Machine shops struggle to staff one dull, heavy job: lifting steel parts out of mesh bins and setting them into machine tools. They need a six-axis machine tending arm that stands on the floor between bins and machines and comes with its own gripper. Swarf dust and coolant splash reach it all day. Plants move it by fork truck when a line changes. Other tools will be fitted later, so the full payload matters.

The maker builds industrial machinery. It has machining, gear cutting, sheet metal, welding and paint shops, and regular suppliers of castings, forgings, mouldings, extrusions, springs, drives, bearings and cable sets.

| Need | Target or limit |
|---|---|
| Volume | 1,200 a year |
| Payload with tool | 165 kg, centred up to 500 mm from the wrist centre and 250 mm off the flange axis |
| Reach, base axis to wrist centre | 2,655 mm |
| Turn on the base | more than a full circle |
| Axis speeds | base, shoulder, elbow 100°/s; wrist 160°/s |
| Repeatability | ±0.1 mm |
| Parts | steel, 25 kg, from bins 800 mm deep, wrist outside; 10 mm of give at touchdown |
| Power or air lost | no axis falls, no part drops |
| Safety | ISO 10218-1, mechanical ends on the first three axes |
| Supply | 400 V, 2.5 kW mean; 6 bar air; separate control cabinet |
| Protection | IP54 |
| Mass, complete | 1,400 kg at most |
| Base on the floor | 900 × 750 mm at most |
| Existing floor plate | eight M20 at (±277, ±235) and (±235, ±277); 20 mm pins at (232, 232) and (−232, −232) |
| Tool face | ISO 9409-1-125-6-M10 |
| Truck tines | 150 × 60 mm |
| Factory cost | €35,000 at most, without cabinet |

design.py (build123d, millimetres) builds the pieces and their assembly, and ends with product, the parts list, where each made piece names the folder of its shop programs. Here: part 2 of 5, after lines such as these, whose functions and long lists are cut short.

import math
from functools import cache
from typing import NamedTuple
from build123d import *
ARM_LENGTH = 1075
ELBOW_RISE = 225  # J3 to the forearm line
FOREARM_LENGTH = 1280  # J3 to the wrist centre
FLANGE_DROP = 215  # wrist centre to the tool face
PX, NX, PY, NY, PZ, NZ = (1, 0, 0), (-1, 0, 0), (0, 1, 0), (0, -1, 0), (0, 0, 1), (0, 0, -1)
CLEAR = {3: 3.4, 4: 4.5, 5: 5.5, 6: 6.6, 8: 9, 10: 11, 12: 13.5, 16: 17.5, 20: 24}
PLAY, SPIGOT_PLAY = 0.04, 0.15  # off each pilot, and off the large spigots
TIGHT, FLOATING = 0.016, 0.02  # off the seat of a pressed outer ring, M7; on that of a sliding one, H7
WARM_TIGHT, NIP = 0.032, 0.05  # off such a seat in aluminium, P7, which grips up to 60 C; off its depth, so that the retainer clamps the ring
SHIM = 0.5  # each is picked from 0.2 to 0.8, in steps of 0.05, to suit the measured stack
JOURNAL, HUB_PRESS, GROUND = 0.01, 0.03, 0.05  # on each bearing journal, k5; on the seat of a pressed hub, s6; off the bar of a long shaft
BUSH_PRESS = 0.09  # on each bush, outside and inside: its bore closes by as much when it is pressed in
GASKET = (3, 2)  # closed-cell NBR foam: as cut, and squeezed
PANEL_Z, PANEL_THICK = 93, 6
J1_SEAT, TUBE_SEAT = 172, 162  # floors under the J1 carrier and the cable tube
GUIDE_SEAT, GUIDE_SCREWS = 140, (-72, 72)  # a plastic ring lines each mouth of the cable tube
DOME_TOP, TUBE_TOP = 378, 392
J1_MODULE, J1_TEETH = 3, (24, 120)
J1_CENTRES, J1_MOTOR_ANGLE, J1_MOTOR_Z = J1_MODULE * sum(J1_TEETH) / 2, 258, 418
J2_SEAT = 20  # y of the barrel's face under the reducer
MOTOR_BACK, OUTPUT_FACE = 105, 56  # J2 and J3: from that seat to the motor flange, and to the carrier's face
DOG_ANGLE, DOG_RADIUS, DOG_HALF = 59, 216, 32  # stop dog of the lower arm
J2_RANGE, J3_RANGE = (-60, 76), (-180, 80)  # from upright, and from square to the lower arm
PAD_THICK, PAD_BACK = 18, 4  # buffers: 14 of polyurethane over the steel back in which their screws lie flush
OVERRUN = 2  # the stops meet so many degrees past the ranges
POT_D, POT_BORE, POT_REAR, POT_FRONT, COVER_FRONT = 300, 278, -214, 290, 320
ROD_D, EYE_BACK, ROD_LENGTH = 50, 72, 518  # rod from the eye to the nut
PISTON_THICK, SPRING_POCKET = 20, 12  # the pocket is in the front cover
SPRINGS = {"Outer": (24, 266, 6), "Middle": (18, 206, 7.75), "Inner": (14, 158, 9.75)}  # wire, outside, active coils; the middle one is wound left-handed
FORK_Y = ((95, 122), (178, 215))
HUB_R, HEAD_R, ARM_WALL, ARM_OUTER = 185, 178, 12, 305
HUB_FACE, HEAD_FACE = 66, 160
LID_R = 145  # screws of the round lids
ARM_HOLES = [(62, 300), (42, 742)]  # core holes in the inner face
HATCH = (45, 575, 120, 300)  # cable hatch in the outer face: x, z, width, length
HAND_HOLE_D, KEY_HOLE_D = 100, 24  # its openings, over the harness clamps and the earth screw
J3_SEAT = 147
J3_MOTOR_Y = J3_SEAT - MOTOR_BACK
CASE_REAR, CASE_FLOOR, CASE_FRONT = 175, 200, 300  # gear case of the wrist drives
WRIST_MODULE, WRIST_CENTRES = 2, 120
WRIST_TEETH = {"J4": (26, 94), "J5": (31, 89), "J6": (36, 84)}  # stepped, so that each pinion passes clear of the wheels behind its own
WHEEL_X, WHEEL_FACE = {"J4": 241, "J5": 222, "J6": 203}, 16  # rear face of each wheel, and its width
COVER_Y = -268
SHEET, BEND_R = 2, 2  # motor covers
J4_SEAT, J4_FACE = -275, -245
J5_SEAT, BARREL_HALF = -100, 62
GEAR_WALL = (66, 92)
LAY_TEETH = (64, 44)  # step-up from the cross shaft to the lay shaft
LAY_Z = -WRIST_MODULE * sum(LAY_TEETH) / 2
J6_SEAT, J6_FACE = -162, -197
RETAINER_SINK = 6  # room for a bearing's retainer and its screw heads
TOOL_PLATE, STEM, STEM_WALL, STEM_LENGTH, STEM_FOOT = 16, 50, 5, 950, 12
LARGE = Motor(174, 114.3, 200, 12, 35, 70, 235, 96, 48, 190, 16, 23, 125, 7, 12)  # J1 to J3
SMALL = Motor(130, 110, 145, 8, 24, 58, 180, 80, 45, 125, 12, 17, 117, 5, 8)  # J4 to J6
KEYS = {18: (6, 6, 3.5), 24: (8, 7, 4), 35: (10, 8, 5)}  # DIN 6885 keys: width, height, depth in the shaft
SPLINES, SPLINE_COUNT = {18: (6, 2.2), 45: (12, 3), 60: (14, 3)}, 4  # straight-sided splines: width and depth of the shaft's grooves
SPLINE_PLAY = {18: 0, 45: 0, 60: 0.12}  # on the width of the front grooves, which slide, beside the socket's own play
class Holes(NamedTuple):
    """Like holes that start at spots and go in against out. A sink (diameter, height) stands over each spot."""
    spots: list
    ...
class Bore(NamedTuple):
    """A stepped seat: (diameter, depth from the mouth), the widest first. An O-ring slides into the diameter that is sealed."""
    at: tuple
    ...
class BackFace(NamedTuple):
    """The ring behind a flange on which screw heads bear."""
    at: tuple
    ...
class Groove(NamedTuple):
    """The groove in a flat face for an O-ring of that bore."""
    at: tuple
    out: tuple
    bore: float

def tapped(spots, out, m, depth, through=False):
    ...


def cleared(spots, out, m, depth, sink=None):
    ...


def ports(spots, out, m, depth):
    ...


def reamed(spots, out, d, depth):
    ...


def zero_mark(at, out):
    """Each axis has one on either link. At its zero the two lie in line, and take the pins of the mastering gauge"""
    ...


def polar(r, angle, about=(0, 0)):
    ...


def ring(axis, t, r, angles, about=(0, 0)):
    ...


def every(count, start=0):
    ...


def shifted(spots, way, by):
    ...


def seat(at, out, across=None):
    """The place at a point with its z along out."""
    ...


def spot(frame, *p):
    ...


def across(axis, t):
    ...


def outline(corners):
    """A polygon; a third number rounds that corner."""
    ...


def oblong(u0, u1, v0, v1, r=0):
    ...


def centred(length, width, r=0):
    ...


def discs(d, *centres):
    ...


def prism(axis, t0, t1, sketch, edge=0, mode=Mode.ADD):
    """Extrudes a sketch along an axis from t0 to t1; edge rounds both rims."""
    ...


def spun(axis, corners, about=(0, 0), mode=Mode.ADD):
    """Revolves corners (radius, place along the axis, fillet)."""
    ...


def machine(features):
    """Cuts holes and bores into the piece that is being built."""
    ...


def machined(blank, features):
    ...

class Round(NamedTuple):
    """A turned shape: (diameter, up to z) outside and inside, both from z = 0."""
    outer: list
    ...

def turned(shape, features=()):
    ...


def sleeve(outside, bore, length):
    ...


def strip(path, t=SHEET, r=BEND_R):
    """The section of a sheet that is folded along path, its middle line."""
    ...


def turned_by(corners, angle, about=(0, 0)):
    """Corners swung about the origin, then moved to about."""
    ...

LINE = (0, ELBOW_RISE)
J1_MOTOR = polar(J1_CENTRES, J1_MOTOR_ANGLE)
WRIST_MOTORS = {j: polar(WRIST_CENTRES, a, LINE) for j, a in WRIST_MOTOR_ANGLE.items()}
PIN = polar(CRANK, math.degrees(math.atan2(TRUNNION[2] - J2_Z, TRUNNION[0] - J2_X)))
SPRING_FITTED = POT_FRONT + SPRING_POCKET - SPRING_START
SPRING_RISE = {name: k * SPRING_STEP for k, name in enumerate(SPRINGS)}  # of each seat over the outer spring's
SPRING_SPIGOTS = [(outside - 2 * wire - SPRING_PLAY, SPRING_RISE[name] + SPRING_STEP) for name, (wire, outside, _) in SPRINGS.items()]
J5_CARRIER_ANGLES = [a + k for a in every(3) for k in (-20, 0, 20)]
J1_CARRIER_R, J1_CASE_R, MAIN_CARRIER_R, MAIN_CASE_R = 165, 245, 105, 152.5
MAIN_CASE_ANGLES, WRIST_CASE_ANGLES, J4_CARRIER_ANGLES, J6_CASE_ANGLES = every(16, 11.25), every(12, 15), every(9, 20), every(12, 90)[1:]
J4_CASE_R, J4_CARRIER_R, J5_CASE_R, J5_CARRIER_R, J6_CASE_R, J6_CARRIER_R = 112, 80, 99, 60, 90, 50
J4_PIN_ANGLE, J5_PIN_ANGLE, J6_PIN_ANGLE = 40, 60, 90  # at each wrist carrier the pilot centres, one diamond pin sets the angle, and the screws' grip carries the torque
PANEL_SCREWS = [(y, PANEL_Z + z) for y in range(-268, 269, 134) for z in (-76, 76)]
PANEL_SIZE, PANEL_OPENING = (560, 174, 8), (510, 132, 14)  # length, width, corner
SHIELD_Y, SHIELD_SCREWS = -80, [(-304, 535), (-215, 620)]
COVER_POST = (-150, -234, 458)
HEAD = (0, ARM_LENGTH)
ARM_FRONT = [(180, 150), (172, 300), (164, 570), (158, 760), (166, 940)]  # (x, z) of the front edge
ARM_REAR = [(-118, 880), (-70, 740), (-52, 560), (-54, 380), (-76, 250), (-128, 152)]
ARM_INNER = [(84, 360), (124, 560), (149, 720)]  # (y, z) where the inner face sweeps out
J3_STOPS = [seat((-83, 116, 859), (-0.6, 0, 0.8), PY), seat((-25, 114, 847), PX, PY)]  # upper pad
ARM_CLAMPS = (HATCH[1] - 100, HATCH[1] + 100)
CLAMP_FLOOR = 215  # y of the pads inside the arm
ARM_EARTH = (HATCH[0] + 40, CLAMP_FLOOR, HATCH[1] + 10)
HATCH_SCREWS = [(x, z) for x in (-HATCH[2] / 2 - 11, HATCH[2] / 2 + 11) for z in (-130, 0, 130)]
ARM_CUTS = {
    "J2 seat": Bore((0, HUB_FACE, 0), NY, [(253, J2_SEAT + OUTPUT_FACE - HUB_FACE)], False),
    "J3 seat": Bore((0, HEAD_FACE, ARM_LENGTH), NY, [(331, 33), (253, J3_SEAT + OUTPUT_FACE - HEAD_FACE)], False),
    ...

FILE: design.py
def arm_skin(wall=0):
    """The arm's outer body, or with a wall the room inside it."""
    hub, head, edge = HUB_R - wall, HEAD_R - wall, 20 - wall
    with BuildSketch() as side:
        with BuildLine():
            lower = CenterArc((0, 0), hub, 150, 210)
            upper = CenterArc(HEAD, head, 0, 200)
            Spline(lower @ 1, *[(x - wall, z) for x, z in ARM_FRONT], upper @ 0, tangents=(lower % 1, upper % 0))
            Spline(upper @ 1, *[(x + wall, z) for x, z in ARM_REAR], lower @ 0, tangents=(upper % 1, lower % 0))
        make_face()
    with BuildSketch() as front:
        with BuildLine():
            sweep = Spline((HUB_FACE + wall, 200), *[(y + wall, z) for y, z in ARM_INNER], (HEAD_FACE + wall, 885), tangents=((0, 1), (0, 1)))
            Polyline(sweep @ 1, (HEAD_FACE + wall, 1300), (ARM_OUTER - wall, 1300), (ARM_OUTER - wall, -200), (HUB_FACE + wall, -200), sweep @ 0)
        make_face()
    with BuildPart() as p:
        prism("y", 0, 320, side.sketch)
        prism("x", -200, 200, front.sketch, mode=Mode.INTERSECT)
        fillet([e for e in p.edges() if e.geom_type != GeomType.LINE], edge)
    return p.part


@cache
def lower_arm_body():
    with BuildPart() as room:
        add(arm_skin(ARM_WALL))
        prism("y", 0, J2_SEAT + OUTPUT_FACE + 28, discs(290), mode=Mode.SUBTRACT)
        prism("y", 100, J3_SEAT + OUTPUT_FACE + 23, discs(2 * HEAD_R + 4, HEAD), mode=Mode.SUBTRACT)
        prism("y", 0, J2_SEAT + OUTPUT_FACE + 18, outline(turned_by([(120, -44), (262, -44, 20), (262, 36, 20), (120, 36)], DOG_ANGLE)), mode=Mode.SUBTRACT)  # backs the stop dog
        prism("y", 60, CLAMP_FLOOR, discs(22, ARM_EARTH[::2]), mode=Mode.SUBTRACT)
        for z in ARM_CLAMPS:
            prism("y", 60, CLAMP_FLOOR, oblong(HATCH[0] - 40, HATCH[0] + 40, z - 12, z + 12, 6), mode=Mode.SUBTRACT)
    with BuildPart() as p:
        add(arm_skin())
        # Fork for the balancer's rod, stop dog and stop lug
        prism("y", *FORK_Y[0], outline([(PIN[0] - 42, PIN[1] - 34, 36), (-140, -85, 8), (-140, 62, 8), (PIN[0] - 42, PIN[1] + 34, 36)]), edge=5)
        prism("y", *FORK_Y[1], outline([(PIN[0] - 46, PIN[1] - 38, 40), (-130, -95, 8), (-95, 160, 8), (-190, 62, 150), (PIN[0] - 46, PIN[1] + 40, 40)]), edge=5)
        dog = [(190, -DOG_HALF, 7), (248, -DOG_HALF, 7), (248, DOG_HALF, 7), (190, DOG_HALF, 7)]
        prism("y", -10, 95, outline(turned_by(dog, DOG_ANGLE)), edge=5)
        prism("y", 84, 175, outline([(-107, 841, 7), (-55, 880, 7), (-25, 872, 7), (-25, 818, 8), (-78, 833, 10)]), edge=5)
        prism("y", 140, 175, outline([(-80, 850, 8), (-10, 875, 8), (0, 790, 20), (-50, 770, 20)]), edge=6)
        prism("x", -30, 84, outline([(160, 778), (150, 800, 30), (150, 850, 10), (162, 872)]))  # ramp beside the lug
        prism("y", 232, 282, outline([(-70, 262), (-108, 246, 6), (-150, 122), (-124, 130), (-90, 186)]))  # rib on the rear edge
        spun("y", [(0, HUB_FACE - 8), (9, HUB_FACE - 8, 4), (14, HUB_FACE + 2), (0, HUB_FACE + 2)], (10, 200))
        prism("y", HUB_FACE - 10, HUB_FACE + 6, oblong(26, 91, 196, 222, 6))  # pad for a limit switch
        # Rims of the lids
        prism("y", ARM_OUTER - 5, ARM_OUTER + 3, discs(2 * LID_R + 16, (0, 0), HEAD))
        x, z, width, length = HATCH
        prism("y", ARM_OUTER - 8, ARM_OUTER + 3, oblong(x - width / 2 - 20, x + width / 2 + 20, z - length / 2 - 14, z + length / 2 + 14, 20))
        add(room.part, mode=Mode.SUBTRACT)
        prism("y", 270, 320, discs(2 * LID_R - 16, (0, 0), HEAD), mode=Mode.SUBTRACT)
        prism("y", 270, 320, discs(HAND_HOLE_D, *[(x, clamp) for clamp in ARM_CLAMPS]), mode=Mode.SUBTRACT)
        prism("y", 270, 320, discs(KEY_HOLE_D, ARM_EARTH[::2]), mode=Mode.SUBTRACT)
        for at, floor in (((0, 0), J2_SEAT + OUTPUT_FACE), (HEAD, J3_SEAT + OUTPUT_FACE)):
            prism("y", 0, floor + 6, discs(150, at), mode=Mode.SUBTRACT)  # grease room
        for at, face in zip(ARM_HOLES, (74, 151)):
            spun("y", [(0, face - 12), (44, face - 12), (26, face + 6), (26, face + 30), (0, face + 30)], at, mode=Mode.SUBTRACT)
    return p.part


def make_lower_arm():
    return machined(lower_arm_body(), ARM_CUTS)


# ================================================================ elbow housing (x along the forearm)
CASE_BACK = CASE_REAR + 1  # the cast wall round the machined pad of the motors
ELBOW_CLAMP = (CASE_BACK, 102, 218)  # foot of the harness clamp behind the gear case
OUTLET = (262, -118, 95)  # top of the outlet box
# A closed box carries the gear case on the drum of J3; its outlines from the side, the front and above
BOX_REAR, BOX_LEFT, BOX_RIGHT, BOX_BOTTOM, BOX_TOP = 94, 130, -100, -30, 152
BOX_SIDE = [(BOX_REAR, BOX_BOTTOM), (244, BOX_BOTTOM), (297, BOX_TOP), (BOX_REAR, BOX_TOP)]
BOX_FRONT = [(BOX_LEFT, BOX_BOTTOM), (BOX_LEFT, BOX_TOP), (BOX_RIGHT, BOX_TOP), (BOX_RIGHT, 96), (14, BOX_BOTTOM)]
BOX_PLAN = [(BOX_REAR, BOX_LEFT), (BOX_REAR, 44), (230, BOX_RIGHT), (CASE_FRONT, BOX_RIGHT), (CASE_FRONT, BOX_LEFT)]
BOX_WALL, BOX_EDGE, BOX_ROOF = 20, 12, 126
BOX_CORE, BOX_HOLE, BOX_WINDOW = (212, 40), 36, 44  # x, z of the core's prints, and their diameters in the left and right wall
RING_BOSS_R, RING_BOSS_ANGLES = 165, range(125, 306, 30)
RING_BOSSES = [polar(RING_BOSS_R, a) for a in RING_BOSS_ANGLES]
PINION_ROOMS = {j: (WRIST_MODULE * (WRIST_TEETH[j][0] + 2) + 8, max(WHEEL_X[j] + WHEEL_FACE, 246) + 4) for j in WHEEL_X}  # diameter, up to x
FLANGE_R, FLANGE_ANGLES, FLANGE_DOWEL_ANGLES = 118, every(12, 15), (0, 150)
ELBOW_CUTS = {
    "J3 seat": Bore((0, J3_SEAT + 3, 0), PY, [(327, 3), (284, 69)], False, 284),
    "J3 case": tapped(ring("y", J3_SEAT, MAIN_CASE_R, MAIN_CASE_ANGLES), PY, 12, 28),
    "J3 pilot": Bore((0, J3_MOTOR_Y, 0), NY, [(LARGE.pilot, MOTOR_BACK - 66)]),
    "J3 motor": tapped(ring("y", J3_MOTOR_Y, LARGE.circle / 2, every(4, 45)), NY, 12, 22),
    "J3 seal": Groove((0, J3_MOTOR_Y, 0), NY, LARGE.seal),
    "J3 inlet": ports([(0, 64, -118)], NY, 12, 17),
    "case inlet": ports([(CASE_BACK, 0, 180)], NX, 12, CASE_FLOOR - CASE_BACK),
    "case outlet": ports([(228, 112, ELBOW_RISE)], PY, 12, 18),
    "J3 zero": zero_mark((-181, 135, 0), NX),
    "forearm seal": Groove((CASE_FRONT, *LINE), PX, 207),
    **{f"{j} seal": Groove((CASE_REAR, *at), NX, SMALL.seal) for j, at in WRIST_MOTORS.items()},
    "dog bosses": tapped([(x, 76, z) for x, z in RING_BOSSES], NY, 10, 16),
    "mouth": Bore((CASE_FRONT, *LINE), PX, [(196, CASE_FRONT - WHEEL_X["J4"] + 2)], False),
    "forearm": tapped(ring("x", CASE_FRONT, FLANGE_R, FLANGE_ANGLES, LINE), PX, 10, 27),
    "forearm dowels": reamed(ring("x", CASE_FRONT, FLANGE_R, FLANGE_DOWEL_ANGLES, LINE), PX, 10, 10),
    "tail bearing": Bore((CASE_FLOOR, *LINE), PX, [(52 + FLOATING, 15.2), (44, 17)], False),
    **{f"{j} pilot": Bore((CASE_REAR, *at), NX, [(SMALL.pilot, 5)], False) for j, at in WRIST_MOTORS.items()},
    "motors": tapped([p for at in WRIST_MOTORS.values() for p in ring("x", CASE_REAR, SMALL.circle / 2, every(4, 45), at)], NX, 8, 15),
    "clamp": tapped([(CASE_BACK, ELBOW_CLAMP[1], ELBOW_CLAMP[2] + z) for z in (-28, 28)], NX, 6, 14),
    "outlet": tapped([(OUTLET[0] + x, OUTLET[1], OUTLET[2]) for x in (-20, 20)], NZ, 6, 14),
    "cover": tapped([(-90, 53, 24), (-62, 57, 172)], NX, 8, 16),
}


def dog_face(end):
    """The edges (x, z) of the elbow's face that meets a pad of the lower arm just past that end of J3's range, the inner one first."""
    pad = [spot(Pos(0, 0, -ARM_LENGTH) * J3_STOPS[end], 0, v, PAD_THICK)[::2] for v in (-18, 18)]
    return turned_by(sorted(pad, key=lambda c: math.hypot(*c)), J3_RANGE[end] + math.copysign(OVERRUN, J3_RANGE[end]))


def elbow_box(wall=0):
    """The box under the gear case, or with a wall the room inside it."""
    with BuildPart() as p:
        prism("y", -200, 200, outline(BOX_SIDE))
        prism("x", 0, CASE_FRONT, outline(BOX_FRONT), mode=Mode.INTERSECT)
        prism("z", -200, 200, outline(BOX_PLAN), mode=Mode.INTERSECT)
        if wall:
            offset(amount=-wall, kind=Kind.INTERSECTION)
            split(bisect_by=across("z", BOX_ROOF), keep=Keep.BOTTOM)
        fillet(p.edges(), BOX_EDGE)
    return p.part


@cache
def elbow_housing_body():
    with BuildPart() as p:
        # The box, and the cheek that blends it into drum and gear case
        add(elbow_box())
        prism("y", 66, 140, outline([(40, -116, 10), (168, -104, 20), (196, -33, 40), (248, -33, 10), (295, 110, 40), (295, 208, 10), (CASE_BACK + 1, 208, 10),
                                     (CASE_BACK + 1, BOX_TOP + 3, 28), (60, BOX_TOP + 3, 10)]), edge=8)
        add(elbow_box(BOX_WALL), mode=Mode.SUBTRACT)
        prism("y", 80, 140, discs(BOX_HOLE, BOX_CORE), mode=Mode.SUBTRACT)
        prism("y", -100, 40, discs(BOX_WINDOW, BOX_CORE), mode=Mode.SUBTRACT)
        # Drum of J3
        spun("y", [(0, 64), (140, 64, 8), (153, 84, 10), (153, 106, 4), (169, 110, 5), (169, J3_SEAT + 3), (0, J3_SEAT + 3)])
        prism("y", 114, J3_SEAT + 6, (discs(362) - discs(334)) & outline([(0, 0), polar(300, 163), (-300, -300), (300, -300), (300, 300), polar(300, 85)]))
        prism("y", J3_MOTOR_Y, 70, oblong(-90, 90, -90, 90, 16))
        for at, angle in zip(RING_BOSSES, RING_BOSS_ANGLES):
            spun("y", [(0, 76), (13, 76, 2), (17, 118), (0, 118)], at)
            extrude(Rot(0, -angle, 0) * outline([(160, 82), (178, 82), (185, 112, 20), (180, 132), (160, 132)]), 7, both=True)  # rib of the boss
            prism("y", 78, 112, Rot(0, 0, angle) * oblong(138, RING_BOSS_R, -12, 12))  # and its web to the drum
        prism("x", -62, -34, outline([(44, 85), (44, 185, 10), (70, 185, 10), (100, 140), (70, 85)]))  # lug for the cover
        # Stop dogs
        prism("y", 111, 140, outline([(50, 120), *dog_face(0), (126, 200, 10), (126, 120)]))
        prism("y", 76, 128, outline([(165, -38), *dog_face(1), (242, -16), (165, -16)]))
        # Gear case
        plate = [(134, 392, 14), (-134, 392, 14), (-134, 262, 10), (-183, 258, 12), (-183, 124, 14)]
        prism("x", CASE_BACK, CASE_REAR + 22, outline(plate + [(-70, 84, 30), (-30, 84, 8), (-10, 134, 8), (134, 134, 8)]))
        prism("x", CASE_REAR, CASE_BACK + 1, outline(plate + [(-47, 124, 12), (-47, 256, 10), (134, 256, 12)]))
        spun("x", [(0, CASE_REAR + 10), (112, CASE_REAR + 10), (112, CASE_FRONT - 50, 10), (133, CASE_FRONT - 36, 6), (133, CASE_FRONT), (0, CASE_FRONT)], LINE)
        for j, at in WRIST_MOTORS.items():
            room, end = PINION_ROOMS[j]
            spun("x", [(0, CASE_REAR + 10), (room / 2 + 12, CASE_REAR + 10), (room / 2 + 9, end + 10, 12), (0, end + 10)], at)
        prism("z", OUTLET[2], 190, oblong(OUTLET[0] - 32, OUTLET[0] + 32, OUTLET[1] - 12, OUTLET[1] + 40, 8))
        prism("x", CASE_FLOOR, CASE_FRONT, discs(190, LINE), mode=Mode.SUBTRACT)
        for j, at in WRIST_MOTORS.items():
            prism("x", CASE_REAR, PINION_ROOMS[j][1], discs(PINION_ROOMS[j][0], at), mode=Mode.SUBTRACT)
    return p.part


def make_elbow_housing():
    return machined(elbow_housing_body(), ELBOW_CUTS)


# ================================================================ forearm (origin at J3's foot on the forearm line)
BELL = FOREARM_LENGTH + J4_SEAT
RIB_TOP, CLIP_X, LOOP_X, RIB_PAD_X = 90, (470, 620), 800, 738
J4_MARK = 160  # round the forearm line, from +y
BELL_WALL = (BELL - 110, BELL - 94)  # shuts the wrist's grease off from the hollow forearm
BELL_PORTS = {"inlet": 238, "outlet": 30}
FOREARM_CUTS = {
    "bearing": Bore((CASE_FRONT - 6, 0, 0), NX, [(100 + FLOATING, 16), (90, 27)], False),
    "J4 seat": Bore((BELL, 0, 0), PX, [(200, 40)], False, 200),
    "bell seal": Bore((BELL_WALL[1], 0, 0), PX, [(100, 10)], False),
    "flange": cleared(ring("x", CASE_FRONT + 19, FLANGE_R, FLANGE_ANGLES), PX, 10, 19),
    "flange dowels": reamed(ring("x", CASE_FRONT, FLANGE_R, FLANGE_DOWEL_ANGLES), NX, 10, 11),
    "behind the flange": BackFace((CASE_FRONT + 19, 0, 0), PX, 107, 133),
    "J4 zero": zero_mark((BELL - 10, *polar(124, J4_MARK)), (0, *polar(1, J4_MARK))),
    "J4 case": tapped(ring("x", BELL, J4_CASE_R, WRIST_CASE_ANGLES), PX, 8, 22),
    "clips": tapped([(x, y, RIB_TOP) for x in CLIP_X for y in (-12, 12)], PZ, 5, 11),
    "loop clamp": tapped([(LOOP_X + x, 0, RIB_TOP) for x in (-17, 17)], PZ, 5, 12),
    **{name: ports([(BELL - 82, *polar(104, a))], (0, *polar(1, a)), 12, 32) for name, a in BELL_PORTS.items()},
}


@cache
def forearm_body():
    spigot = (196 - SPIGOT_PLAY) / 2
    with BuildPart() as p:
        spun("x", [(0, CASE_FRONT - 6), (spigot, CASE_FRONT - 6), (spigot, CASE_FRONT), (133, CASE_FRONT), (133, CASE_FRONT + 21, 6), (86, CASE_FRONT + 21, 18),
                   (78, CASE_FRONT + 130, 500), (75, BELL - 112, 50), (124, BELL - 48, 55), (124, BELL), (0, BELL)])
        prism("x", CASE_FRONT + 15, BELL - 66, outline([(-34, 60), (-25, RIB_TOP, 4), (25, RIB_TOP, 4), (34, 60)]))
        prism("z", RIB_TOP - 4, RIB_TOP + 5, oblong(RIB_PAD_X - 9, RIB_PAD_X + 9, -18, 18, 4))
        with Locations(*[seat(FOREARM_CUTS[name].spots[0], FOREARM_CUTS[name].out) for name in BELL_PORTS]):
            Cylinder(15, 25, align=(Align.CENTER, Align.CENTER, Align.MAX))
            Cylinder(15, 25, align=(Align.CENTER, Align.CENTER, Align.MIN), mode=Mode.SUBTRACT)
        spun("x", [(0, CASE_FRONT - 6), (39, CASE_FRONT - 6), (39, CASE_FRONT + 28, 3), (72, CASE_FRONT + 36, 14), (66, CASE_FRONT + 130), (63, BELL_WALL[0], 8), (44, BELL_WALL[0]),
                   (44, BELL_WALL[1]), (72, BELL_WALL[1], 6), (94, BELL - 60, 20), (94, BELL), (0, BELL)], mode=Mode.SUBTRACT)
    return p.part


def make_forearm():
    return machined(forearm_body(), FOREARM_CUTS)


# ================================================================ wrist
NECK_BEARINGS = (-156, -120)  # the pair that carries the J5 pinion
SLEEVE_Y, SLEEVE_COLLAR = 40, 4  # inner end of the cross sleeve
WRIST_CUTS = {
    "J4 seat": Bore((J4_FACE - 4, 0, 0), NX, [(180, 4), (92, NECK_BEARINGS[0] - J4_FACE + 4), (90 + FLOATING, NECK_BEARINGS[1] - J4_FACE + 4)], False),
    "J4 carrier": cleared(ring("x", J4_FACE + 19, J4_CARRIER_R, J4_CARRIER_ANGLES), PX, 10, 19),
    "J4 pin": reamed(ring("x", J4_FACE, J4_CARRIER_R, [J4_PIN_ANGLE]), NX, 10, 11),
    "J4 seal": Groove((J4_FACE, 0, 0), NX, 117),
    "J5 seal": Groove((0, -BARREL_HALF, 0), NY, 137),  # round the carrier's screws, whose heads lie in grease
    "behind the flange": BackFace((J4_FACE + 19, 0, 0), PX, 70.5, 120),
    "cross": Bore((0, -BARREL_HALF, 0), NY, [(84, BARREL_HALF + SLEEVE_Y), (66, BARREL_HALF + SLEEVE_Y + SLEEVE_COLLAR), (56, 2 * BARREL_HALF)]),
    "J5 carrier": tapped(ring("y", -BARREL_HALF, J5_CARRIER_R, J5_CARRIER_ANGLES), NY, 10, 26.5),
    "J5 pin": reamed(ring("y", -BARREL_HALF, J5_CARRIER_R, [J5_PIN_ANGLE]), NY, 10, 10),
    "outlet": ports([(60, 10, 0)], PX, 8, 19),
    "J4 zero": zero_mark((J4_FACE + 7, *polar(120, J4_MARK)), (0, *polar(1, J4_MARK))),
    "J5 zero": zero_mark((0, -46, 75), PZ),
}


@cache
def wrist_body_body():
    with BuildPart() as p:
        spun("x", [(0, J4_FACE - 4), (115, J4_FACE - 4), (115, J4_FACE + 21, 10), (66, J4_FACE + 21, 14), (54.5, -178, 60), (53.5, -20), (0, -20)])
        spun("y", [(0, -BARREL_HALF), (75, -BARREL_HALF), (75, -28, 5), (60, -24, 5), (60, BARREL_HALF, 8), (0, BARREL_HALF)])
        prism("x", J4_FACE - 2, J4_FACE + 16, Rot(0, 0, J4_MARK) * oblong(106, 120, -11, 11, 3))  # lug of the zero mark
        prism("x", J4_FACE - 4, -22, discs(83), mode=Mode.SUBTRACT)
    return p.part


def make_wrist_body():
    return machined(wrist_body_body(), WRIST_CUTS)


GEAR_CASE = [(-92, 81, 79), (92, 81, 79), (58, -160, 20), (-58, -160, 20)]
LAY_FACE = GEAR_WALL[1] - RETAINER_SINK  # outer face of the bearings in the gear wall
RETAINERS = {"lay": (85, 55, 37), "cross": (102, 73, 46)}  # the plates that hold their outer rings in: outside, bore, radius of the screws
GEAR_COVER_LUGS, GEAR_COVER_LUG = [(-58, 58), (58, 58)], 22  # clear of the cross gear's pocket
GEAR_COVER_SCREWS = [*GEAR_COVER_LUGS, (-61, -62), (61, -62), (-53, -132), (53, -132)]
TILT_CUTS = {
    "J5 seat": Bore((0, J5_SEAT, 0), NY, [(180, 34)], sealed=180),
    "J5 case": tapped(ring("y", J5_SEAT, J5_CASE_R, WRIST_CASE_ANGLES), NY, 8, 21),
    "J6 seat": Bore((0, 0, J6_SEAT), NZ, [(160, 12), (56, LAY_Z - J6_SEAT)], False, 160),
    "J6 case": tapped(ring("z", J6_SEAT, J6_CASE_R, J6_CASE_ANGLES), NZ, 8, 18),
    "cross": Bore((0, GEAR_WALL[1], 0), PY, [(RETAINERS["cross"][0] + 1, RETAINER_SINK + NIP), (80 - WARM_TIGHT, RETAINER_SINK + 13), (72, GEAR_WALL[1] - GEAR_WALL[0])]),
    "lay": Bore((0, GEAR_WALL[1], LAY_Z), PY, [(86, RETAINER_SINK), (62 - TIGHT, RETAINER_SINK + 34), (54, GEAR_WALL[1] - 6)], False),
    "lay retainer": tapped(ring("y", LAY_FACE, RETAINERS["lay"][2], every(4, 45), (0, LAY_Z)), PY, 4, 10),
    "cross retainer": tapped(ring("y", LAY_FACE - NIP, RETAINERS["cross"][2], every(4, 45)), PY, 4, 10),
    "pad": tapped([(x, J5_SEAT, -134) for x in (-28, 28)], NY, 6, 9),
    "outlet": ports([(50, 0, -124)], PX, 8, 23),
    "J5 zero": zero_mark((108, -86, 0), PX),
    "J6 zero": zero_mark((106, 0, J6_SEAT + 7), PX),
    "cover": tapped([(x, GEAR_WALL[1], z) for x, z in GEAR_COVER_SCREWS], PY, 6, 12),
}


@cache
def tilt_housing_body():
    with BuildPart() as p:
        spun("z", [(0, J6_SEAT), (106, J6_SEAT), (106, J6_SEAT + 25, 13), (0, J6_SEAT + 25)])
        prism("y", GEAR_WALL[1], 110, oblong(-80, 80, J6_SEAT, 0), mode=Mode.SUBTRACT)
        spun("y", [(0, J5_SEAT), (108, J5_SEAT), (108, -66, 7), (0, -66)])
        prism("y", J5_SEAT + 2, -68, outline([(-84, -55), (-68, -110, 40), (-68, J6_SEAT + 2), (68, J6_SEAT + 2), (68, -110, 40), (84, -55)]))
        prism("y", *GEAR_WALL, outline(GEAR_CASE) + discs(GEAR_COVER_LUG, *GEAR_COVER_LUGS))
        prism("y", J5_SEAT, J5_SEAT + 6, oblong(-40, 40, -146, -124, 4))  # pad for a cable bracket
        # The web thickens toward its root, and the lay shaft's boss ties it to the gear wall
        prism("x", -68, 68, outline([(-70, -92), (-58, -100, 8), (-58, J6_SEAT + 25, 10), (-44, J6_SEAT + 25), (-44, J6_SEAT + 14), (-70, J6_SEAT + 14)]))
        spun("y", [(0, -62), (30, -62), (30, -30, 10), (33, -20, 10), (33, 36, 5), (41, 44, 5), (41, 70), (0, 70)], (0, LAY_Z))
        spun("z", [(0, -145), (42, -145), (35.5, -101, 4), (0, -101)])
        prism("x", 25, 50, outline([(-10, -140), (-10, -114, 8), (10, -114, 8), (10, -140)]))  # boss of the grease outlet
    return p.part


def make_tilt_housing():
    return machined(tilt_housing_body(), TILT_CUTS)


GEAR_COVER_CUTS = {"screws": cleared([(x, y, 17) for x, y in GEAR_COVER_SCREWS], PZ, 6, 17, (11, 9)), "inlet": ports([(0, 0, 38)], PZ, 8, 8)}


@cache
def gear_cover_body():
    with BuildPart() as p:
        prism("z", 0, 25, outline(GEAR_CASE))
        fillet(p.edges().group_by(Axis.Z)[-1], 6)
        prism("z", 0, 18, discs(GEAR_COVER_LUG, *GEAR_COVER_LUGS))
        for at, d in (((0, 0), 136), ((0, LAY_Z), 96)):
            spun("z", [(0, 20), (32, 20), (27, 38, 6), (0, 38)], at)
            spun("z", [(0, 0), (d / 2, 0), (d / 2, 19, 2), (22, 19, 2), (21, 30, 2), (0, 30)], at, mode=Mode.SUBTRACT)
    return p.part


def make_gear_cover():
    return machined(gear_cover_body(), GEAR_COVER_CUTS)


CAP_ANGLES = every(4, 0)
J5_CAP_CUTS = {
    "screws": cleared(ring("z", 9, 97, CAP_ANGLES), PZ, 6, 9, (11, 10)),
    "grease": ports([(0, 0, 48)], PZ, 8, 8),
    "seal": Groove((0, 0, 0), NZ, 169),
}


@cache
def j5_cap_body():
    with BuildPart() as p:
        spun("z", [(0, 40), (78, 40, 8), (82, 0), (105, 0), (105, 13, 4), (91, 14, 3), (88, 48, 12), (0, 48)])
    return p.part


def make_j5_cap():
    return machined(j5_cap_body(), J5_CAP_CUTS)


# ================================================================ motor covers: folded sheet, welded at the corners
J1_COVER_PATH = [(-250, -100), (-250, -235), (-136, -235), (-136, -303), (J1_MOTOR[0] + 91, -303), (J1_MOTOR[0] + 91, -125)]
J1_COVER_Z = (445, 710)
J1_COVER_SCREWS = [(J1_MOTOR[0] + 92, J1_MOTOR[1] + y, J1_MOTOR_Z + z) for y, z in ((-20, 45), (20, 219))]


def make_j1_cover():
    with BuildPart() as p:
        prism("z", *J1_COVER_Z, strip(J1_COVER_PATH))
        prism("x", -260, -240, oblong(-140, -90, 400, 505), mode=Mode.SUBTRACT)
        machine([cleared(shifted([COVER_POST], NY, SHEET), NY, 8, SHEET), cleared(J1_COVER_SCREWS, PX, 8, SHEET)])
    return p.part


def plate(sketch, thick=SHEET, holes=()):
    """A flat piece on z = 0; holes are (diameter, centres)."""
    with BuildPart() as p:
        prism("z", 0, thick, sketch)
        for d, centres in holes:
            prism("z", 0, thick, discs(d, *centres), mode=Mode.SUBTRACT)
    return p.part


def make_j1_cover_top():
    right = J1_MOTOR[0] + 92
    return plate(outline([(-251, -100, 3), (-251, -236, 4), (-137, -236, 2), (-137, -304, 4), (right, -304, 4), (right, -125, 3), (-40, -100, 3)]))


SHIELD = [(-344, 396), (-188, 396), (-188, 712), (-270, 712), (-344, 490)]  # its face, to the start of the bends
SHIELD_FLANGES, SHIELD_LIP = (3, 4), 21  # the edges that are folded, and how far


def make_cable_shield():
    with BuildPart() as p:
        prism("z", -SHEET, 0, outline(SHIELD))
        for k in SHIELD_FLANGES:
            a, b = Vector(SHIELD[k]), Vector(SHIELD[(k + 1) % len(SHIELD)])
            along, lip = (b - a).normalized(), BEND_R + SHEET / 2
            section = Plane(a + along * 3, x_dir=(along.Y, -along.X, 0), z_dir=-along) * strip([(-2, -SHEET / 2), (lip + 2, -SHEET / 2), (lip + 2, -SHIELD_LIP)])
            extrude(section, (b - a).length - 6, dir=along)
        machine([cleared([(x, z, 0) for x, z in SHIELD_SCREWS], PZ, 8, SHEET)])
    return p.part


J2_COVER_PATH = [(-96, -112), (-123, -82), (-123, 58), (-94, 91), (94, 91), (123, 58), (123, -82), (96, -112)]
J2_COVER_Y = (-372, -98)
J2_COVER_SCREWS = [(x, J2_SEAT - MOTOR_BACK - back, 92) for x, back in ((-20, 45), (20, 219))]


def make_j2_cover():
    with BuildPart() as p:
        prism("y", *J2_COVER_Y, strip(J2_COVER_PATH))
        prism("x", -130, 130, oblong(-262, -90, -120, -62), mode=Mode.SUBTRACT)
        machine([cleared(J2_COVER_SCREWS, PZ, 8, SHEET)])
    return p.part


def make_j2_cover_end():
    return plate(outline([(x + math.copysign(1 if abs(x) > 100 else 0.4, x), z + (1 if z > 80 else 0), 4) for x, z in J2_COVER_PATH]))


ELBOW_BACK_PATH = [(-63, 396), (-63, 153), (-91, 120), (-91, -32)]
ELBOW_TRAY_PATH = [(-91, -33), (-91, -107), (-40, -165), (100, -165)]
ELBOW_SIDE_PATH = [(COVER_Y + 1, -166), (COVER_Y + 1, 335), (-195, 397), (128, 397)]
ELBOW_BACK_SCREWS = [(-92, J3_MOTOR_Y - 45, -20), (-92, J3_MOTOR_Y - 219, -20), (-92, 53, 24), (-64, 57, 172),
                     (-64, WRIST_MOTORS["J4"][0] + 25, WRIST_MOTORS["J4"][1] - 48)]
ELBOW_SIDE_SCREWS = [(x, COVER_Y, -25) for x in (-55, 55)]


def make_elbow_cover_back():
    with BuildPart() as p:
        prism("y", COVER_Y + SHEET, 128, strip(ELBOW_BACK_PATH))
        prism("x", -100, -50, outline([(62, -40), (62, 112), (68, 117), (68, 250), (100, 266), (140, 266), (140, -40)]), mode=Mode.SUBTRACT)
        prism("x", -100, -50, outline([(COVER_Y + SHEET, 334.5), (-194.6, 396), (COVER_Y + SHEET, 396)]), mode=Mode.SUBTRACT)
        machine([cleared(ELBOW_BACK_SCREWS, NX, 8, SHEET)])
    return p.part


def make_elbow_cover_tray():
    with BuildPart() as p:
        prism("y", COVER_Y + SHEET, 58, strip(ELBOW_TRAY_PATH))
    return p.part


def make_elbow_cover_side():
    with BuildPart() as p:
        prism("x", -92, 158, strip(ELBOW_SIDE_PATH))
        edge = [(-64, 400), (-64, 153.4), (-92, 120.4), (-92, -107.4), (-40.4, -166), (100, -166), (100, 85), (140, 89), (157, 177), (141, 325), (141, 400)]
        prism("y", -280, 140, outline(edge), mode=Mode.INTERSECT)
        machine([cleared(ELBOW_SIDE_SCREWS, NY, 8, SHEET)])
    return p.part


# ================================================================ turned pieces of base and balancer
CABLE_TUBE = Round([(150 - SPIGOT_PLAY, 9), (100, TUBE_TOP - TUBE_SEAT - 3)], [(90, TUBE_TOP - TUBE_SEAT - 3)], (1.3, 3.5))  # its 20 degree nose opens the seal's lip
CABLE_TUBE_CUTS = {"screws": cleared(ring("z", 0, 62, every(4, 45)), NZ, 6, 9)}
CABLE_GUIDE = Round([(166, 14)], [(80, 14)], (4, 4))  # keeps the cables off the tube's end, and dirt off its seal; its screws are only snugged
CABLE_GUIDE_CUTS = {"screws": cleared([(x, 0, 7) for x in GUIDE_SCREWS], PZ, 6, 7, (11, 7))}
TRUNNION_PIN = Round([(44.95, 17), (55 - PLAY, 55), (96, 65)])
TRUNNION_PIN_CUTS = {
    "screws": cleared(ring("z", 60, 38, every(4, 45)), PZ, 8, 5, (14, 5)),
    "jacks": tapped(ring("z", 65, 16, every(4, 45)), PZ, 8, 12),
    "grease": tapped([(0, 0, 65)], PZ, 6, 8),
    "channel": Holes([(0, 0, 65)], PZ, 5, 56),
    "feed": Holes([(0, 22.5, 9)], PY, 6, 45),  # opens under the bush, beside the loaded side
}
TRUNNION_BUSH = Round([(55 + BUSH_PRESS, 16)], [(45 + BUSH_PRESS, 16)])
ROD_BUSH = Round([(60 + BUSH_PRESS, 80)], [(ROD_D + BUSH_PRESS, 80)])
EYE_BUSH = Round([(50 + BUSH_PRESS, 50)], [(40 + BUSH_PRESS, 50)])
EYE_PIN_LENGTH = FORK_Y[1][1] - FORK_Y[0][0] - 6
EYE_PIN = Round([(39.95, EYE_PIN_LENGTH), (72, EYE_PIN_LENGTH + 6)])
EYE_FEED = 59  # cross hole under the bush
EYE_PIN_CUTS = {
    "screws": cleared(ring("z", EYE_PIN_LENGTH + 6, 29, (0, 180)), PZ, 6, 6),
    "grease": tapped([(0, 0, EYE_PIN_LENGTH + 6)], PZ, 6, 8),
    "channel": Holes([(0, 0, EYE_PIN_LENGTH + 6)], PZ, 5, EYE_PIN_LENGTH + 6 - EYE_FEED),
    "feed": Holes([(20, 0, EYE_FEED)], PX, 6, 40),
}
ROD_TAIL = 30

ROD_END = ROD_TAIL + ROD_LENGTH
BALANCER_ROD = Round([(24, ROD_TAIL), (19.5, ROD_TAIL + 6), (26 - PLAY, ROD_TAIL + PISTON_THICK), (ROD_D - 0.06, ROD_END), (19.5, ROD_END + 6), (24, ROD_END + 40)])
ROD_THREADS = [(0, ROD_TAIL), (ROD_END + 40, ROD_END + 6)]  # M24, each from its tip
PISTON = Round([(POT_BORE - 10, PISTON_THICK), *[(d, PISTON_THICK + top) for d, top in SPRING_SPIGOTS]], [(26, PISTON_THICK), (104, PISTON_THICK + SPRING_SPIGOTS[-1][1])])
EYE_HALF, EYE_R = 25, 40
EYE_CUTS = {
    "bush": Bore((0, 0, EYE_HALF), PZ, [(50, 2 * EYE_HALF)]),
    "rod": tapped([(-EYE_BACK, 0, 0)], NX, 24, EYE_BACK - 20, True),
    "lock": tapped([(22 - EYE_BACK, 0, -EYE_HALF)], NZ, 8, EYE_HALF - 9, True),
}
EYE_OUTLINE = [(-EYE_BACK, -EYE_R, 6), (EYE_R, -EYE_R, 34), (EYE_R, EYE_R, 34), (-EYE_BACK, EYE_R, 6)]


def make_cable_tube():
    return turned(CABLE_TUBE, CABLE_TUBE_CUTS)


def make_cable_guide():
    return turned(CABLE_GUIDE, CABLE_GUIDE_CUTS)


def make_trunnion_pin():
    return turned(TRUNNION_PIN, TRUNNION_PIN_CUTS)


def make_trunnion_bush():
    return turned(TRUNNION_BUSH)


def make_rod_bush():
    return turned(ROD_BUSH)


def make_eye_bush():
    return turned(EYE_BUSH)


def make_eye_pin():
    return turned(EYE_PIN, EYE_PIN_CUTS)


def make_balancer_rod():
    return turned(BALANCER_ROD)


def make_piston():
    return turned(PISTON)


def make_rod_eye():
    with BuildPart() as p:
        prism("z", -EYE_HALF, EYE_HALF, outline(EYE_OUTLINE))
        machine(EYE_CUTS)
    return p.part


def balancer_spring(name):
    wire, outside, _ = SPRINGS[name]
    return sleeve(outside, outside - 2 * wire, SPRING_FITTED - 2 * SPRING_RISE[name])


def make_outer_spring():
    return balancer_spring("Outer")


def make_middle_spring():
    return balancer_spring("Middle")


def make_inner_spring():
    return balancer_spring("Inner")


def make_balancer_lid():
    return plate(discs(172), 3, [(CLEAR[6], [polar(72, a) for a in (0, 180)])])


# ================================================================ gears and shafts
class Gear(NamedTuple):
    """A spur gear: its turned blank, the span of its teeth, and the shaft whose key or splines it is broached for."""
    blank: Round
    module: float
    teeth: int
    span: tuple
    key: float = None
    splines: float = None


def keyway_reach(d):
    _, height, depth = KEYS[d]
    return d / 2 - depth + height + 0.3


def spline_bore(d):
    """Across the tips of a hub's teeth."""
    width, depth = SPLINES[d]
    return math.ceil(math.hypot(d - 2 * depth, width))


def spline_socket(d, play, under=GROUND):
    """The opening of a hub for a shaft whose splines are ground so much under d; less than no play is a press fit."""
    with BuildSketch() as s:
        Circle((d - under + play) / 2)
        with PolarLocations(d / 2, SPLINE_COUNT):
            Rectangle(d / 2, SPLINES[d][0] - play, mode=Mode.SUBTRACT)
        Circle(spline_bore(d) / 2)
    return s.sketch


# Carburised teeth would need a gear grinder. These are finish-hobbed last, on the ground seats, in stock that comes hardened and tempered to 300 HB,
# so no quench moves them. The flanks bear 770 MPa without end, and carry at most 445 at rated torque and 655 at peak
BACKLASH = 0.06  # each gear's half
J1_WHEEL_Z, J1_WHEEL_R, J1_WHEEL_BORE = 316, 71, 125
J1_WHEEL_CUTS = {"screws": cleared(ring("z", 25, J1_WHEEL_R, every(6)), PZ, 8, 25), "windows": Holes(ring("z", 25, 128, every(12, 15)), PZ, 36, 25)}


def washer_seat(m):
    """Along a pinion, from the motor's collar to the shoulder that its end washer presses on."""
    return m.shaft_length - m.collar + 0.5


def wrist_pinion(joint):
    teeth, start, bore = WRIST_TEETH[joint][0], WHEEL_X[joint] - 1 - CASE_REAR - SMALL.collar, washer_seat(SMALL)
    end = start + WHEEL_FACE + 2
    blank = Round([(40, start), (WRIST_MODULE * (teeth + 2), end)] + [(40, bore)] * (end < bore), [(SMALL.shaft, bore)] + [(32, end)] * (end > bore))
    return Gear(blank, WRIST_MODULE, teeth, (start, end), SMALL.shaft)


# The hubs of J4 and J5 reach past the ends of the grooves and are pressed on the plain, ground shaft with retaining compound. That shuts the gear case's grease in.
HUB_SEAT, SEAT_PRESS = 18, 0.05
SPLINE_UNDER = {18: GROUND, 45: 0.5, 60: 0.5}  # off the rear splines, so that they and the broach pass that seat


def wrist_wheel(joint, behind, before, bores, shaft, sealed=False):
    """Each wheel runs in the one before it: J4 in the forearm, J5 in J4, and J6 between J5 and the gear case's floor. The splines lie in the hub."""
    teeth, start = WRIST_TEETH[joint][1], behind[-1][1] if behind else 0
    length = before[-1][1]
    hub = [(spline_bore(shaft), length - HUB_SEAT), (shaft - GROUND - SEAT_PRESS, length)] if sealed else [(spline_bore(shaft), length)]
    blank = Round([*behind, (WRIST_MODULE * (teeth + 2), start + WHEEL_FACE), *before], [*bores, *hub])
    return Gear(blank, WRIST_MODULE, teeth, (start, start + WHEEL_FACE), splines=shaft)


GEARS = {
    "J1 pinion": Gear(Round([(56, 67), (78, 97)], [(LARGE.shaft, washer_seat(LARGE)), (45, 97)]), J1_MODULE, J1_TEETH[0], (67, 97), LARGE.shaft),
    "J1 wheel": Gear(Round([(366, 25)], [(J1_WHEEL_BORE, 25)]), J1_MODULE, J1_TEETH[1], (0, 25)),
    **{f"{joint} pinion": wrist_pinion(joint) for joint in WHEEL_X},
    "J4 wheel": wrist_wheel("J4", [], [(90, 29), (78, 53), (70 + JOURNAL, 69), (68, 83 + HUB_SEAT)], [(80 + FLOATING, 13), (72, 22), (62, 49)], 60, sealed=True),
    "J5 wheel": wrist_wheel("J5", [], [(62, 19), (55 + JOURNAL, 32), (52, 44 + HUB_SEAT)], [(52 + FLOATING, 15)], 45, sealed=True),
    "J6 wheel": wrist_wheel("J6", [(25 + JOURNAL, 15), (32, 18)], [(32, 37), (25 + JOURNAL, 52)], [(19, 35)], 18),
    "Cross gear": Gear(Round([(26, 8), (132, 22), (36, 25)], [(18, 25)]), WRIST_MODULE, LAY_TEETH[0], (8, 22), 18),
    "Lay gear": Gear(Round([(32, 8), (92, 22), (36, 25)], [(18, 25)]), WRIST_MODULE, LAY_TEETH[1], (8, 22), 18),
}


def involute(module, teeth):
    """The outline of a 20 degree gear with a tooth on +x."""
    pitch = module * teeth / 2
    base, root, tip = pitch * math.cos(math.radians(20)), pitch - 1.25 * module, pitch + module + 0.2
    roll = lambda r: math.degrees(math.tan(a := math.acos(base / r)) - a)
    half = lambda r: 90 / teeth - math.degrees(BACKLASH / 2 / pitch) + roll(pitch) - roll(max(r, base))
    edges = []
    for a in every(teeth):
        rising, falling = ([polar(r, a + side * half(r)) for r in (root, pitch, tip)[::-side]] for side in (-1, 1))
        edges += [Edge.make_three_point_arc(*rising), Edge.make_line(rising[-1], falling[0]),
                  Edge.make_three_point_arc(*falling), Edge.make_line(falling[-1], polar(root, a + 360 / teeth - half(root)))]
    return Wire(edges)


def spur(gear, cuts=()):
    length = gear.blank.outer[-1][1]
    with BuildPart() as p:
        spun("z", gear.blank.section())
        if gear.key:
            keyway_in(gear.key, 0, length)
        if gear.splines:
            prism("z", 0, length, spline_socket(gear.splines, -HUB_PRESS, SPLINE_UNDER[gear.splines]), mode=Mode.SUBTRACT)
        machine(cuts)
        prism("z", -1, length + 1, Face(Wire.make_circle(gear.module * gear.teeth), [involute(gear.module, gear.teeth)]), mode=Mode.SUBTRACT)
    return p.part


def make_j1_pinion():
    return spur(GEARS["J1 pinion"])


def make_j1_wheel():
    return spur(GEARS["J1 wheel"], J1_WHEEL_CUTS)


def make_j4_pinion():
    return spur(GEARS["J4 pinion"])


def make_j5_pinion():
    return spur(GEARS["J5 pinion"])


def make_j6_pinion():
    return spur(GEARS["J6 pinion"])


def make_j4_wheel():
    return spur(GEARS["J4 wheel"])


def make_j5_wheel():
    return spur(GEARS["J5 wheel"])


def make_j6_wheel():
    return spur(GEARS["J6 wheel"])


def make_cross_gear():
    return spur(GEARS["Cross gear"])


def make_lay_gear():
    return spur(GEARS["Lay gear"])


class Quill(NamedTuple):
    """A long shaft that carries torque only. It is pressed into its wheel over its rear grooves, and at J4 and J5 past their ends; the front ones slide, so the wrist comes off as a unit."""
    start: float
    end: float
    d: float
    bore: float
    grooves: tuple  # their length at the rear and at the front

    def shape(self):
        length, under = self.end - self.start, SPLINE_UNDER[self.d]
        tail = [(self.d - under, self.grooves[0] - SPLINES[self.d][0] / 2 + 1)] * (under > GROUND)
        return Round([*tail, (self.d - GROUND, length)], [(self.bore, length)] if self.bore else ())

    def ends(self):
        """z of the rear and of the front end, each with the length and width of its grooves."""
        width = SPLINES[self.d][0]
        return [(0, self.grooves[0], width), (self.end - self.start, self.grooves[1], width + SPLINE_PLAY[self.d])]


J4_SOCKET = (-112, -80)  # in the reducer's input gear, from the bell's face
PINION_SOCKETS = {"J5": (174, 200), "J6": (145, 173)}  # in the shanks of the mitre pinions, from the wrist centre
END_FLOAT = 0.5  # before the floor of the socket, which keeps the shaft in its wheel
QUILLS = {
    "J4": Quill(WHEEL_X["J4"] + 49, BELL + J4_SOCKET[1] - END_FLOAT, 60, 50, (41, 42)),
    "J5": Quill(WHEEL_X["J5"] + 17, FOREARM_LENGTH - PINION_SOCKETS["J5"][0] - END_FLOAT, 45, 35, (33, 34)),
    "J6": Quill(WHEEL_X["J6"] + 17, FOREARM_LENGTH - PINION_SOCKETS["J6"][0] - END_FLOAT, 18, 0, (20, 32)),
}
QUILL_SEALS = 6  # from the ends of the J5 shaft to the seals in it
KEY_LENGTH, STUB, MITRE_TOE, MITRE_BACK = 14, 18, 19, 40
STUB_START, STUB_END = MITRE_TOE + 0.5, GEAR_WALL[1] + 18.5  # cross and lay shaft, from the apex of their mitre gears
STUB_LENGTH = STUB_END - STUB_START
KEY_START, LONG_KEY = 3, 20  # from a shaft's end to the key of its mitre gear, and the length of J5's
STUB_KEYS = (KEY_START + KEY_LENGTH / 2, STUB_LENGTH - 9)
STUB_CUTS = {"inner end": tapped([(0, 0, 0)], NZ, 6, 13), "outer end": tapped([(0, 0, STUB_LENGTH)], PZ, 6, 13)}


def stub_shaft(*middle):
    """Each gear is pressed on over a key, and drawn up by a screw; the press alone holds 140 N m, three times the peak."""
    return Round([(d, y - STUB_START) for d, y in ((STUB + HUB_PRESS, MITRE_BACK), *middle, (STUB + HUB_PRESS, STUB_END))])


CROSS_SHAFT = stub_shaft((20 + JOURNAL, SLEEVE_Y + 12), (25, LAY_FACE - 12), (20 + JOURNAL, LAY_FACE))
LAY_SHAFT = stub_shaft((32, LAY_FACE - 34), (25 + JOURNAL, LAY_FACE))
# The sleeve holds both bearings of the cross shaft, and is the journal for the tilt housing's second side.
# Their outer rings slide in against its two shoulders, because its own press into the wrist body closes the bore.
SLEEVE_LENGTH = LAY_FACE - SLEEVE_Y
CROSS_SLEEVE = Round([(60, SLEEVE_COLLAR), (56.06, BARREL_HALF - SLEEVE_Y), (55, SLEEVE_LENGTH)], [(42 + FLOATING, 12), (36, SLEEVE_LENGTH - 12), (42 + FLOATING, SLEEVE_LENGTH)])
# The thrust of both mitre pinions goes through the neck's bearings and this spacer into the J4 carrier; its shim leaves the outer rings no float.
NECK_SPACER = Round([(91.8, NECK_BEARINGS[0] - J4_FACE - SHIM)], [(80, NECK_BEARINGS[0] - J4_FACE - SHIM)])


def splined(quill):
    depth = SPLINES[quill.d][1]
    with BuildPart() as p:
        spun("z", quill.shape().section())
        with BuildSketch(*[Plane(Rot(0, 0, a) * across("x", quill.d / 2 - depth).location) for a in every(SPLINE_COUNT)]):
            for z, length, width in quill.ends():
                with Locations((0, z)):
                    SlotOverall(2 * length, width, rotation=90)
        extrude(amount=depth, mode=Mode.SUBTRACT)
    return p.part


def keyed(shaft):
    width, _, depth = KEYS[STUB]
    with BuildPart() as p:
        spun("z", shaft.section())
        with BuildSketch(across("x", STUB / 2 - depth)):
            with Locations(*[(0, z) for z in STUB_KEYS]):
                SlotOverall(KEY_LENGTH, width, rotation=90)
        extrude(amount=depth + 1, mode=Mode.SUBTRACT)
        machine(STUB_CUTS)
    return p.part


def make_j4_shaft():
    return splined(QUILLS["J4"])


def make_j5_shaft():
    return splined(QUILLS["J5"])


def make_j6_shaft():
    return splined(QUILLS["J6"])


def make_cross_shaft():
    return keyed(CROSS_SHAFT)


def make_lay_shaft():
    return keyed(LAY_SHAFT)


def make_cross_sleeve():
    return turned(CROSS_SLEEVE)


def make_neck_spacer():
    return turned(NECK_SPACER)


def retainer(outside, bore, r):
    return plate(discs(outside), SHEET, [(bore, [(0, 0)]), (CLEAR[4], [polar(r, a) for a in every(4, 45)])])


def make_lay_retainer():
    return retainer(*RETAINERS["lay"])


def make_cross_retainer():
    return retainer(*RETAINERS["cross"])


# ================================================================ lids, panel and board
SOCKETS = {"power": (105, 30), "signal": (105, -32)}  # on the panel: x to the robot's left, y down
SOCKET_SIZE, SOCKET_SCREWS = (112, 34), [(x, y) for x in (-65, 65) for y in (-16, 16)]  # size 24 B bulkhead housing
PANEL_AIR, PANEL_EARTH = (-160, -40), (200, 30)
BOARD_AT, BOARD_SIZE, BOARD_HOLES = (-30, 8), (110, 76), [(x, y) for x in (-50, 50) for y in (-33, 33)]
BOARD_PLUGS = {"J1": (0, 28), "J2": (-36, 28), **{f"J{3 + k}": (-28 + 28 * (k % 3), -26 + 22 * (k // 3)) for k in range(6)}}
GROMMET_HOLE = 76


def make_connector_panel():
    face = centred(*PANEL_SIZE)
    for x, y in SOCKETS.values():
        face -= Pos(x, y) * oblong(-SOCKET_SIZE[0] / 2, SOCKET_SIZE[0] / 2, -SOCKET_SIZE[1] / 2, SOCKET_SIZE[1] / 2, 3)
    return machined(plate(face, PANEL_THICK, [(CLEAR[6], [(y, PANEL_Z - z) for y, z in PANEL_SCREWS])]), PANEL_CUTS)


PANEL_CUTS = {
    "sockets": tapped([(u + x, v + y, PANEL_THICK) for u, v in SOCKETS.values() for x, y in SOCKET_SCREWS], PZ, 4, PANEL_THICK, True),
    "earth": tapped([(*PANEL_EARTH, PANEL_THICK)], PZ, 6, PANEL_THICK, True),
    "air": Holes([(*PANEL_AIR, PANEL_THICK)], PZ, 12.5, PANEL_THICK),
    "standoffs": Holes([(BOARD_AT[0] + x, BOARD_AT[1] + y, PANEL_THICK) for x, y in BOARD_HOLES], PZ, 4.2, PANEL_THICK),
}


def make_panel_gasket():
    return plate(centred(*PANEL_SIZE) - centred(*PANEL_OPENING), GASKET[0], [(CLEAR[6], [(y, PANEL_Z - z) for y, z in PANEL_SCREWS])])


def make_encoder_board():
    return plate(oblong(-BOARD_SIZE[0] / 2, BOARD_SIZE[0] / 2, -BOARD_SIZE[1] / 2, BOARD_SIZE[1] / 2), 1.6, [(3.2, BOARD_HOLES)])


def make_hub_lid():
    return plate(discs(2 * LID_R + 16), 3, [(GROMMET_HOLE, [(0, 0)]), (CLEAR[6], [polar(LID_R, a) for a in every(4, 45)])])


def make_hatch_lid():
    return plate(oblong(-HATCH[2] / 2 - 19, HATCH[2] / 2 + 19, -HATCH[3] / 2 - 13, HATCH[3] / 2 + 13, 19), 3, [(CLEAR[6], HATCH_SCREWS)])


# ================================================================ tool flange and tool
# ISO 9409-1-125-6-M10: recess 80 H7, six M10 and a dowel hole 10 H7 on a circle of 125, with five more M10 between them
TOOL_R, TOOL_ANGLES, J6_CARRIER_ANGLES = 62.5, every(12)[1:], [a + k for a in every(6) for k in (-14, 14)]
FLANGE_THICK = FLANGE_DROP + J6_FACE
TOOL_FLANGE = Round([(160, FLANGE_THICK)], [(40, FLANGE_THICK - 6), (80, FLANGE_THICK)])
TOOL_FLANGE_CUTS = {
    "carrier": cleared(ring("z", 9, J6_CARRIER_R, J6_CARRIER_ANGLES), PZ, 8, 9, (14, FLANGE_THICK - 9)),
    "tool": tapped(ring("z", FLANGE_THICK, TOOL_R, TOOL_ANGLES), PZ, 10, FLANGE_THICK, True),
    "dowel": reamed([(TOOL_R, 0, FLANGE_THICK)], PZ, 10, 10),
    "carrier pin": Holes(ring("z", FLANGE_THICK, J6_CARRIER_R, [J6_PIN_ANGLE]), PZ, 8, FLANGE_THICK, "reamed through"),
    "J6 zero": zero_mark((80, 0, FLANGE_THICK / 2), PX),
}
ADAPTER = Round([(80 - PLAY, 5), (166, 5 + TOOL_PLATE)], [(30, 5 + TOOL_PLATE)])
ADAPTER_CUTS = {"screws": cleared(ring("z", 5 + TOOL_PLATE, TOOL_R, TOOL_ANGLES), PZ, 10, TOOL_PLATE), "dowel": Holes([(TOOL_R, 0, 5 + TOOL_PLATE)], PZ, 10.1, TOOL_PLATE)}
FOOT_SCREWS = [(x, y) for x in (-35, 35) for y in (-18, 18)]
STEM_FOOT_CUTS = {"screws": tapped([(x, y, STEM_FOOT) for x, y in FOOT_SCREWS], PZ, 6, STEM_FOOT, True)}
LOOP_Z, JUNCTION_Z, VALVE_Z, STEM_CLIP_Z = -152, -305, -180, (-520, -705, -890)
